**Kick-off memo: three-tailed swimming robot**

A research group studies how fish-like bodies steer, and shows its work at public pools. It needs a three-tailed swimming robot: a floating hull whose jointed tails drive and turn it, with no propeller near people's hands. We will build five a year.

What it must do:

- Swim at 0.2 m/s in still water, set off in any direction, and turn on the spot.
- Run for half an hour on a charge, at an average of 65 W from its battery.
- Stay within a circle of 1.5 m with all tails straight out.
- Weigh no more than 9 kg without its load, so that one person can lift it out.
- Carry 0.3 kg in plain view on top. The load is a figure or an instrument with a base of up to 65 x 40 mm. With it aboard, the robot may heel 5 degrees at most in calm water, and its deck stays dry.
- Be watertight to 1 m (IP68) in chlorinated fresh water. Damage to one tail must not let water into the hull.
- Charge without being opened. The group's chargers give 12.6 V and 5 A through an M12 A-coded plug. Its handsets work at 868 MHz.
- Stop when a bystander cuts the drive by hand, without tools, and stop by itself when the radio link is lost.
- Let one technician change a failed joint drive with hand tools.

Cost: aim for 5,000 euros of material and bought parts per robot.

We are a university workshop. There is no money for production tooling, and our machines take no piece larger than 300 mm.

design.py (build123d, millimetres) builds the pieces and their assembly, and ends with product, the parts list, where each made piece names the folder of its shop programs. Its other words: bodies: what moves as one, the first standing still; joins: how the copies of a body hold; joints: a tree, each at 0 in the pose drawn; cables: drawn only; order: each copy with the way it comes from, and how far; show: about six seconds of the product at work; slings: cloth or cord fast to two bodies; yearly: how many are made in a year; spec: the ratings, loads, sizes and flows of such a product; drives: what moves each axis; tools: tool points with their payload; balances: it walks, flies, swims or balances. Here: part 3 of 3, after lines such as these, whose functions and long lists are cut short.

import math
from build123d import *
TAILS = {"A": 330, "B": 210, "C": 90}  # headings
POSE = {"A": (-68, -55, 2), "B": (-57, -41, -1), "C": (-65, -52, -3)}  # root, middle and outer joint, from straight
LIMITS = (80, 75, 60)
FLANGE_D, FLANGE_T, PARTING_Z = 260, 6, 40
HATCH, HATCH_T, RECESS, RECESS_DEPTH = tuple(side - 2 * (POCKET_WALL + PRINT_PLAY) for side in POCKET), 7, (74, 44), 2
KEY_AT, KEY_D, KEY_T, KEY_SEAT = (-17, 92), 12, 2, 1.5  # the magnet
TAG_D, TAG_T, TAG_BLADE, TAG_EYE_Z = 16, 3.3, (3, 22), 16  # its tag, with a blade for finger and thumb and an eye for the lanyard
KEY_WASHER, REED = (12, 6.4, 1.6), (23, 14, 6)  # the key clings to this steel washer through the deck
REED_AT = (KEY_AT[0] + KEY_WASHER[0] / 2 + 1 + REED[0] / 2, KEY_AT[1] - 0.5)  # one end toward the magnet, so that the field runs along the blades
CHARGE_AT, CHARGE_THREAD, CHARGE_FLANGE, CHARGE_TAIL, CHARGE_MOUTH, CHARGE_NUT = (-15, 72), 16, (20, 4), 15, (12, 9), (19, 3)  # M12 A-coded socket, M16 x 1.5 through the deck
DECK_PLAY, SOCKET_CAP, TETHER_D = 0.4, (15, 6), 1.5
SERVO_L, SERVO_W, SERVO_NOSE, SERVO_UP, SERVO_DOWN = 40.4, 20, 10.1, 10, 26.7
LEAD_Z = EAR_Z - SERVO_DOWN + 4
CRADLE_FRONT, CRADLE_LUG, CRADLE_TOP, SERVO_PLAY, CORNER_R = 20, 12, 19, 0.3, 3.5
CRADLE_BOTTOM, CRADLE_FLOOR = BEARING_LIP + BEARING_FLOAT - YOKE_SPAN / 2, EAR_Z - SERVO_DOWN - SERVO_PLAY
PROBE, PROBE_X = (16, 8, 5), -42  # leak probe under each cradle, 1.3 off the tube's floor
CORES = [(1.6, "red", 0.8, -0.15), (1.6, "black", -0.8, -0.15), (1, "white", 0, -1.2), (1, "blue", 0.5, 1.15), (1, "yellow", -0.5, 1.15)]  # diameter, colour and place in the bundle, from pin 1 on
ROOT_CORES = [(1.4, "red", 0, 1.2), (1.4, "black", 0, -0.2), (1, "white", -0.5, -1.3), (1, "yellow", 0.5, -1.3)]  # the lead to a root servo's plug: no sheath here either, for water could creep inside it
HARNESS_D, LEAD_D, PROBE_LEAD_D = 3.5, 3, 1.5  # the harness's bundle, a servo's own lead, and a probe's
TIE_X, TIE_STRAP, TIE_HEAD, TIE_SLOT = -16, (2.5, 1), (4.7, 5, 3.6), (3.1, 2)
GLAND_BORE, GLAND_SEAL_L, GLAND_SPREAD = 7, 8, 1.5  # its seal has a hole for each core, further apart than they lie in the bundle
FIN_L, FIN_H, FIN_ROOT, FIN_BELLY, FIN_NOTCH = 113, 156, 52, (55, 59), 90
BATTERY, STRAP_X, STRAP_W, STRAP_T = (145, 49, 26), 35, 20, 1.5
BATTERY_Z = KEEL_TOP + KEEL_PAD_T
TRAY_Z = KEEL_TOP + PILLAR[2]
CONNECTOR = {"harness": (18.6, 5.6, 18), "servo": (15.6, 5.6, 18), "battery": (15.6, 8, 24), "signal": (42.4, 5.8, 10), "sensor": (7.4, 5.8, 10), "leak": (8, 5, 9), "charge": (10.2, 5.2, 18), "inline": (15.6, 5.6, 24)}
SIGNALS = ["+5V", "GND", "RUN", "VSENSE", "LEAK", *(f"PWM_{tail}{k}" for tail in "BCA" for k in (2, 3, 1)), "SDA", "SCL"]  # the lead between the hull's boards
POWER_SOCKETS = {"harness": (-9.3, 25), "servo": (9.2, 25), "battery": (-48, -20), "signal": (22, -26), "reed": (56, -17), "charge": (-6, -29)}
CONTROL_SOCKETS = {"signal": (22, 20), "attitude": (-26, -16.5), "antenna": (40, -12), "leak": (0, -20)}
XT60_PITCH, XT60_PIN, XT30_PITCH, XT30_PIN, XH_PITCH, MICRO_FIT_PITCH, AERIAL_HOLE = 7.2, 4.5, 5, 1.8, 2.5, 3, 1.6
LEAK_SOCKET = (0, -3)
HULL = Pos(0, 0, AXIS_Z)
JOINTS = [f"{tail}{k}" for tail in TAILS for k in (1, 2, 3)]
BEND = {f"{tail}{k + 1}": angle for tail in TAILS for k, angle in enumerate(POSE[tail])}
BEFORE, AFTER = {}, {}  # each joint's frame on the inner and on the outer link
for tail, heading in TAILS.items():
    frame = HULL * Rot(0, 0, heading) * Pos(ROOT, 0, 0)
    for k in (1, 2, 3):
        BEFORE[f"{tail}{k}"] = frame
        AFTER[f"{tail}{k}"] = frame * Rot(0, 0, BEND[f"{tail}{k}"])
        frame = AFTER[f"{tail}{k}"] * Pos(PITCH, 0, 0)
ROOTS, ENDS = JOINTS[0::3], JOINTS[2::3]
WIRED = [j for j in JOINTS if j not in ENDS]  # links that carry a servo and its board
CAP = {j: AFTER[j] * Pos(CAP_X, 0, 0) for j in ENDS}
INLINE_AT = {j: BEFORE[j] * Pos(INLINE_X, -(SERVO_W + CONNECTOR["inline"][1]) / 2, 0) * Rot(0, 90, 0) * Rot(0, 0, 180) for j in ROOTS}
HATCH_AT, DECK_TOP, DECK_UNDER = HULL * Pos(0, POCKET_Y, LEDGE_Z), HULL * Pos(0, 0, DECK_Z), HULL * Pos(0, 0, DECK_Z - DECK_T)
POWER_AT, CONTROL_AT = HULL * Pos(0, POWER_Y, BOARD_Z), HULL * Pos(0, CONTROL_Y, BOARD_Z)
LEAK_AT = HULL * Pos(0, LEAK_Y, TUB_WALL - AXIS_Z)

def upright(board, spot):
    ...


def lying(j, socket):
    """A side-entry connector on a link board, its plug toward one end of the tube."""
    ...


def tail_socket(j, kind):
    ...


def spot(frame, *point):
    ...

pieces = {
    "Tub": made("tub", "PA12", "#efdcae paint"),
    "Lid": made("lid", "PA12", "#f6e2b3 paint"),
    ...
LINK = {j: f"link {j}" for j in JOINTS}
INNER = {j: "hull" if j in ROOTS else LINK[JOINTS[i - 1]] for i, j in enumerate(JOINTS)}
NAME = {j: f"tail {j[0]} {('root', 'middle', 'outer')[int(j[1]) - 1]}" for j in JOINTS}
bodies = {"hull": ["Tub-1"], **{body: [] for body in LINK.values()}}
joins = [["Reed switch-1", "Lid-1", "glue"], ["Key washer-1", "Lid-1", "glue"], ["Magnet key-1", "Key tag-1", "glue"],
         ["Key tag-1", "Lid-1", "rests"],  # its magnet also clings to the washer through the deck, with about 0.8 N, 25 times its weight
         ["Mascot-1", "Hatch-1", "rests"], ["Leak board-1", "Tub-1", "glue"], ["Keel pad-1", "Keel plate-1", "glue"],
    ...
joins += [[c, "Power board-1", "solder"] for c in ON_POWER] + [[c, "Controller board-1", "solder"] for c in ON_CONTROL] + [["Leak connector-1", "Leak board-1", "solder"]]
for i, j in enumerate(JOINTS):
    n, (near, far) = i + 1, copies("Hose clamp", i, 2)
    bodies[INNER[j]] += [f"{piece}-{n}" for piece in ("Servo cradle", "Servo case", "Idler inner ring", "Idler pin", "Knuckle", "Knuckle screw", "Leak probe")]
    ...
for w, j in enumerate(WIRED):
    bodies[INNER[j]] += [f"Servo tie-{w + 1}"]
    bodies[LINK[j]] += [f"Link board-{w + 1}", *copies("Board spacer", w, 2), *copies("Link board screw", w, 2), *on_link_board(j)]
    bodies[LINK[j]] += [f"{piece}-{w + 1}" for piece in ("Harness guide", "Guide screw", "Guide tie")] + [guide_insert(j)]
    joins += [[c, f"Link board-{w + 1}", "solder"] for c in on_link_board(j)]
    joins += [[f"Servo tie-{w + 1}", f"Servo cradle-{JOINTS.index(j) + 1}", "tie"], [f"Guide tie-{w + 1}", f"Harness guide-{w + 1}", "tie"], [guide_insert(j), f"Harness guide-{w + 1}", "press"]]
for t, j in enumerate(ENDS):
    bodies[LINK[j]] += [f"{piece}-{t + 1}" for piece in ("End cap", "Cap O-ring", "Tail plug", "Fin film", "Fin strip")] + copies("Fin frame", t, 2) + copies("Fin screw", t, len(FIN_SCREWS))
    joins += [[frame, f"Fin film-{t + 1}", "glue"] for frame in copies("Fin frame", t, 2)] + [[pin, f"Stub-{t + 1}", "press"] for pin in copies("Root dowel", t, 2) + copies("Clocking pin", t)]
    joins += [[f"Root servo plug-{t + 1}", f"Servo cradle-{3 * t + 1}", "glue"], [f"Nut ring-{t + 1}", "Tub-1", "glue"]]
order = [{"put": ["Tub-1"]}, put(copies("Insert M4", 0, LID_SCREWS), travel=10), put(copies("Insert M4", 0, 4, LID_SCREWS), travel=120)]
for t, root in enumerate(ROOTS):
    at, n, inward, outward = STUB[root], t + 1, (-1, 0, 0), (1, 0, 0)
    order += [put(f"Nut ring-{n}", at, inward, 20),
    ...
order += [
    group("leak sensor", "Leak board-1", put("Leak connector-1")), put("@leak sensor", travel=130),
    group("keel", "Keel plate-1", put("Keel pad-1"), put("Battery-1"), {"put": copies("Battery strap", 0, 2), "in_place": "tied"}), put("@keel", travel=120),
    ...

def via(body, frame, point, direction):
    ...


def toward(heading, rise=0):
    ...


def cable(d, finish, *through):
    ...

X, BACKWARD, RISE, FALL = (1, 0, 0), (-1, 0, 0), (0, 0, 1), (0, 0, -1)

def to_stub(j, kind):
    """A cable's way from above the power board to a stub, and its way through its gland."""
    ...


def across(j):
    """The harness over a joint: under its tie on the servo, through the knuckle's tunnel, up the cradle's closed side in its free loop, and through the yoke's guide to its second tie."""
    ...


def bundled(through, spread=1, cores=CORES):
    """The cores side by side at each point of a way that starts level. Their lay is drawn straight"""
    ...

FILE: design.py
def at_pins(body, plug, direction, first, pins=len(CORES), high=CONNECTOR["harness"][2]):
    """The cores where they leave a plug, whose pin 1 lies toward first * x."""
    return [[via(body, plug, (first * ((pins - 1) / 2 - k) * MICRO_FIT_PITCH, 0, high), direction) for k in range(pins)]]


def harness(j):
    """The cores that cross a joint, from the board before it to the board behind it."""
    if j in ROOTS:
        inside, gland = to_stub(j, "harness")
        rows = at_pins("hull", tail_socket(j, "harness"), RISE, -1) + bundled(inside) + bundled(gland, GLAND_SPREAD)
    else:
        rows = at_pins(INNER[j], lying(JOINTS[JOINTS.index(j) - 1], "out"), RISE, 1)
    rows += bundled(across(j)) + at_pins(LINK[j], lying(j, "in"), FALL, 1)
    return [cable(d, f"{colour} plastic", *core) for (d, colour, _, _), core in zip(CORES, zip(*rows))]


def root_lead(j):
    """The cores from the power board to the plug on a root's cradle."""
    inside, gland = to_stub(j, "servo")
    pins = len(ROOT_CORES)
    rows = at_pins("hull", tail_socket(j, "servo"), RISE, -1, pins, CONNECTOR["servo"][2]) + bundled(inside, 1, ROOT_CORES)
    rows += bundled(gland, GLAND_SPREAD, ROOT_CORES) + at_pins("hull", INLINE_AT[j], RISE, 1, pins, 0)
    return [cable(d, f"{colour} plastic", *core) for (d, colour, _, _), core in zip(ROOT_CORES, zip(*rows))]


def to_servo(j):
    """A servo's lead turns round the cradle's front. From a root's plug it comes along the closed side, inside the harness's loop."""
    at, body, end = BEFORE[j], INNER[j], via(INNER[j], BEFORE[j], (SERVO_NOSE, 0, LEAD_Z), BACKWARD)
    if j in ROOTS:
        x, half = CRADLE_FRONT - LEAD_D, Vector(0, -(SERVO_W + CONNECTOR["inline"][1]) / 2, -LEAD_Z) / 2
        centre = Vector(x, 0, LEAD_Z) + half
        return [via(body, INLINE_AT[j], (0, 0, CONNECTOR["inline"][2]), RISE), via(body, at, centre + half, X), via(body, at, centre + (half.length, 0, 0), -half), via(body, at, centre - half, BACKWARD), end]
    r, plug = 10, lying(JOINTS[JOINTS.index(j) - 1], "servo")
    return [via(body, plug, (0, 0, CONNECTOR["servo"][2]), RISE), *[via(body, at, (x, 2 * r, LEAD_Z), X) for x in (TIE_X - r, SERVO_NOSE)], via(body, at, (SERVO_NOSE + r, r, LEAD_Z), (0, -1, 0)), end]


def from_probe(j):
    """A leak probe's lead, round the cradle's edge to the last pin of its servo's plug."""
    at, body, side, low = BEFORE[j], INNER[j], -1 if j in ROOTS else 1, CRADLE_BOTTOM - PROBE[2] / 2
    start = [via(body, at, (PROBE_X, side * PROBE[1] / 2, low), (0, side, 0)), via(body, at, (PROBE_X + 3, side * 12.5, low + 4), (0.7, side * 0.3, 1))]
    if j in ROOTS:
        return [*start, via(body, at, (-18, -12.8, -15), X), via(body, at, (-12.5, -12.8, -9.8), RISE), via(body, INLINE_AT[j], (-1.5 * MICRO_FIT_PITCH, 0, CONNECTOR["inline"][2]), FALL)]
    return [*start, via(body, at, (-35, 13, -15), (0, 0.2, 1)), via(body, lying(JOINTS[JOINTS.index(j) - 1], "servo"), (-1.5 * MICRO_FIT_PITCH, 0, CONNECTOR["servo"][2]), FALL)]


def from_plug(board, name, sockets, kind, direction):
    return via("hull", upright(board, sockets[name]), (0, 0, CONNECTOR[kind][2]), direction)


def rope(*points):
    """A length of the handling rope through (x, y, height above the flange)."""
    line = [Vector(x, y, PARTING_Z + FLANGE_T + z) for x, y, z in points]
    return cable(4, "#ead5c4 cord", *[via("hull", HULL, p, line[min(k + 1, len(line) - 1)] - line[max(k - 1, 0)]) for k, p in enumerate(line)])


def knot(x, y, z, heading):
    """Three turns of the rope round its bundle."""
    return rope(*[(Pos(x, y, z) * Rot(0, 0, heading) * Rot(90 * k, 0, 0) * Pos(k - 6, 0, 4)).position for k in range(13)])


cables = [core for j in WIRED for core in harness(j)]  # no harness crosses the outer joint: its servo stands on the middle link
cables += [core for j in ROOTS for core in root_lead(j)]
for j in JOINTS:
    cables += [cable(LEAD_D, "red silicone", *to_servo(j)), cable(PROBE_LEAD_D, "yellow plastic", *from_probe(j))]
for side, colour in ((-1, "black silicone"), (1, "red silicone")):
    plug = upright(POWER_AT, POWER_SOCKETS["battery"]) * Pos(side * XT60_PITCH / 2, 0, CONNECTOR["battery"][2])
    cables.append(cable(3.5, colour, via("hull", HULL, (-BATTERY[0] / 2, 4 * side, BATTERY_Z + 13), BACKWARD), via("hull", HULL, (-86, 4 * side, BATTERY_Z + 26.5), RISE),
                        via("hull", HULL, (-84, 4 * side, 0), RISE), via("hull", plug, (-17, 2 * side, 16), X), via("hull", plug, (0, 0, 0), FALL)))
    loop = HULL * Pos(0, 0, 1.3 * side)  # the lid's leads are long enough to hold it 150 above the tub
    cables.append(cable(2, colour, via("hull", DECK_TOP * Pos(*CHARGE_AT), (-1.8 * side, 0, -CHARGE_TAIL - 4), FALL),
                        *[via("hull", loop, at, toward(on)) for at, on in (((-28, 73, 34), 180), ((-66, 60, 36), 220), ((-84, 10, 38), 270), ((-58, -52, 38), 320), ((-20, -56, 32), 10), ((2 * side - 5, -34, 22), 95))],
                        via("hull", upright(POWER_AT, POWER_SOCKETS["charge"]), (side * XT30_PITCH / 2, -9, CONNECTOR["charge"][2] + 10), (0, 1, -0.2)),
                        from_plug(Pos(side * XT30_PITCH / 2, 0, 0) * POWER_AT, "charge", POWER_SOCKETS, "charge", FALL)))
for side, colour in ((-1, "black plastic"), (1, "white plastic")):  # both cores of the reed switch's lead, and of the leak board's
    core, loop = Pos(side * XH_PITCH / 2, 0, 0), HULL * Pos(0, 0, side)
    cables += [cable(1.4, colour, via("hull", DECK_UNDER * Pos(*REED_AT), (REED[0] / 2 - 3, side, -REED[2]), FALL),
                     *[via("hull", loop, at, toward(on)) for at, on in (((22, 88, 40), 340), ((66, 60, 38), 310), ((84, 10, 38), 270), ((62, -52, 38), 220), ((36, -48, 30), 120), ((46, -18, 14), 60))],
                     from_plug(core * POWER_AT, "reed", POWER_SOCKETS, "sensor", FALL)),
               cable(1.4, colour, via("hull", core * upright(LEAK_AT, LEAK_SOCKET), (0, 0, CONNECTOR["leak"][2]), RISE), via("hull", core * HULL, (0, -82, TRAY_Z - 2), RISE),
                     via("hull", core * HULL, (0, -82, -10), RISE), via("hull", core * HULL, (0, -72, 0), (0, 1, 0)), from_plug(core * CONTROL_AT, "leak", CONTROL_SOCKETS, "sensor", FALL))]
for k in range(len(SIGNALS)):  # the lead between the boards
    core = Pos((k - (len(SIGNALS) - 1) / 2) * XH_PITCH, 0, 0)
    cables.append(cable(1.4, "grey plastic" if k else "red plastic", from_plug(core * POWER_AT, "signal", POWER_SOCKETS, "signal", RISE),
                        via("hull", upright(core * POWER_AT, POWER_SOCKETS["signal"]), (0, -10, 20), (0, -1, 0)), from_plug(core * CONTROL_AT, "signal", CONTROL_SOCKETS, "signal", FALL)))
socket, groove = DECK_TOP * Pos(*CHARGE_AT, CHARGE_FLANGE[1] / 2), CHARGE_FLANGE[0] / 2
cables += [
    cable(TETHER_D, "black plastic", *[via("hull", socket, at, on) for at, on in (  # the socket cap's tether, with its eye round the socket
        ((0, 0, CHARGE_FLANGE[1] / 2 + SOCKET_CAP[1]), RISE), ((-10, -3, 18), (-1, -0.3, 0)), ((-21, -8, 9), (0, -0.1, -1)), ((-11, -groove, 0), X))],
          *[via("hull", socket * Rot(0, 0, turn), (0, -groove, 0), X) for turn in range(0, 360, 45)]),
    cable(2, "red cord", *[via("hull", DECK_TOP * Pos(*KEY_AT, TAG_EYE_Z - KEY_SEAT), at, on) for at, on in (  # the key's lanyard, a loop for a finger or a boat hook
        ((0, 0, 0), X), ((11, 10, -2), (0.2, 1, -0.3)), ((12, 26, -10), (-0.1, 1, -0.6)), ((2, 36, -17), BACKWARD), ((-9, 26, -10), (-0.1, -1, 0.6)), ((-9, 9, -2), (0.1, -1, 0.3)), ((-0.5, 0, 0), X))]),
    # The handling rope lies round the lid
    rope((-126, 24, 2), (-117, 56, 4), (-91, 78, 6.5), (-52, 95, 8.5), (-28, 110, 7), (0, 111, 7.5), (23, 103, 9.5), (34, 82, 14.5), (60, 66, 14.5), (80, 43, 17), (97, 13, 12.5), (102, -8, 11), (102, -34, 9),
         (97, -50, 11.5), (86, -60, 10.5), (89, -73, 6), (100, -74, 6), (107, -52, 7), (114, -31, 7)),
    rope((78, -25, 16.5), (85, -2, 15.5), (78, 13, 17), (72, 29, 17.5), (82, 44, 17), (100, 53, 8.5), (115, 60, 6), (118, 49, 6), (106, 40, 7.5), (90, 38, 14), (80, 16, 20), (89, 2, 14.5), (93, -14, 13), (88, -36, 13)),
    rope((84, 40, 17), (97, 28, 12.5), (103, 5, 14), (114, -4, 6.5), (114, -31, 7), (102, -55, 3), (90, -74, 2.5), (80, -103, 2.5), (71, -120, -1.5), (59, -128, -1.5), (41, -133, -2.5)),
    rope((114, -31, 7), (121, -17, 3), (130, -8, 3), (128, -29, 2.5), (124, -53, 1), (120, -74, -1.5), (120, -95, -1.5), (113, -118, -2), (99, -128, -2), (80, -125, -2), (70, -119, 2.5), (88, -93, 6), (103, -80, 2.5), (118, -74, 2)),
    knot(81, 42, 19, -50), knot(114, -28, 9, 80),
]


def stroke(angles):
    return {NAME[j]: round(angles[j[0]][int(j[1]) - 1] - BEND[j], 1) for j in JOINTS}


def swim(beat):
    wave = [30 * math.sin(math.pi / 2 * beat - math.radians(90) * k) for k in range(3)]
    return stroke({"A": (wave[0] - 35, wave[1] - 10, wave[2]), "B": (35 - wave[0], 10 - wave[1], -wave[2]), "C": [w / 3 for w in wave]})


product = {
    "name": "Three-tailed swimming robot",
    "yearly": 5,
    "balances": True,
    "pieces": pieces,
    "bodies": bodies,
    "joins": joins,
    "joints": [{"name": NAME[j], "type": "hinge", "on": INNER[j], "moves": LINK[j], "at": spot(AFTER[j], 0, 0, 0), "axis": [0, 0, 1],
                "range": [way_ * LIMITS[int(j[1]) - 1] - BEND[j] for way_ in (-1, 1)]} for j in JOINTS],
    "drives": [{"joint": NAME[j], "by": [f"Servo case-{i + 1}", f"Servo output-{i + 1}"], "rated": 1.5, "peak": 4.5, "speed": 300, "brake": False} for i, j in enumerate(JOINTS)],
    "slings": [[f"Sleeve {j}-1", INNER[j], LINK[j]] for j in JOINTS],
    "tools": [{"on": "Hatch-1", "at": spot(HATCH_AT, 0, 0, HATCH_T), "payload_kg": 0.3},
              *[{"on": f"Fin film-{t + 1}", "at": spot(CAP[j], FIN_L, 0, 0), "payload_kg": 0} for t, j in enumerate(ENDS)]],  # the fins work on the water, and carry nothing
    "cables": cables,
    "order": order,
    "show": [{"move": stroke({tail: (55, 40, 20) for tail in TAILS}), "seconds": 1.2}, *[{"move": swim(beat), "seconds": 0.9 if beat == 1 else 0.5} for beat in range(1, 10)],
             {"move": stroke(POSE), "seconds": 1}],
    "spec": {"grams": 8000, "volts": 11.1, "watts": 65, "ip": 68, "run_hours": 0.5},  # watertight to 1 m
}
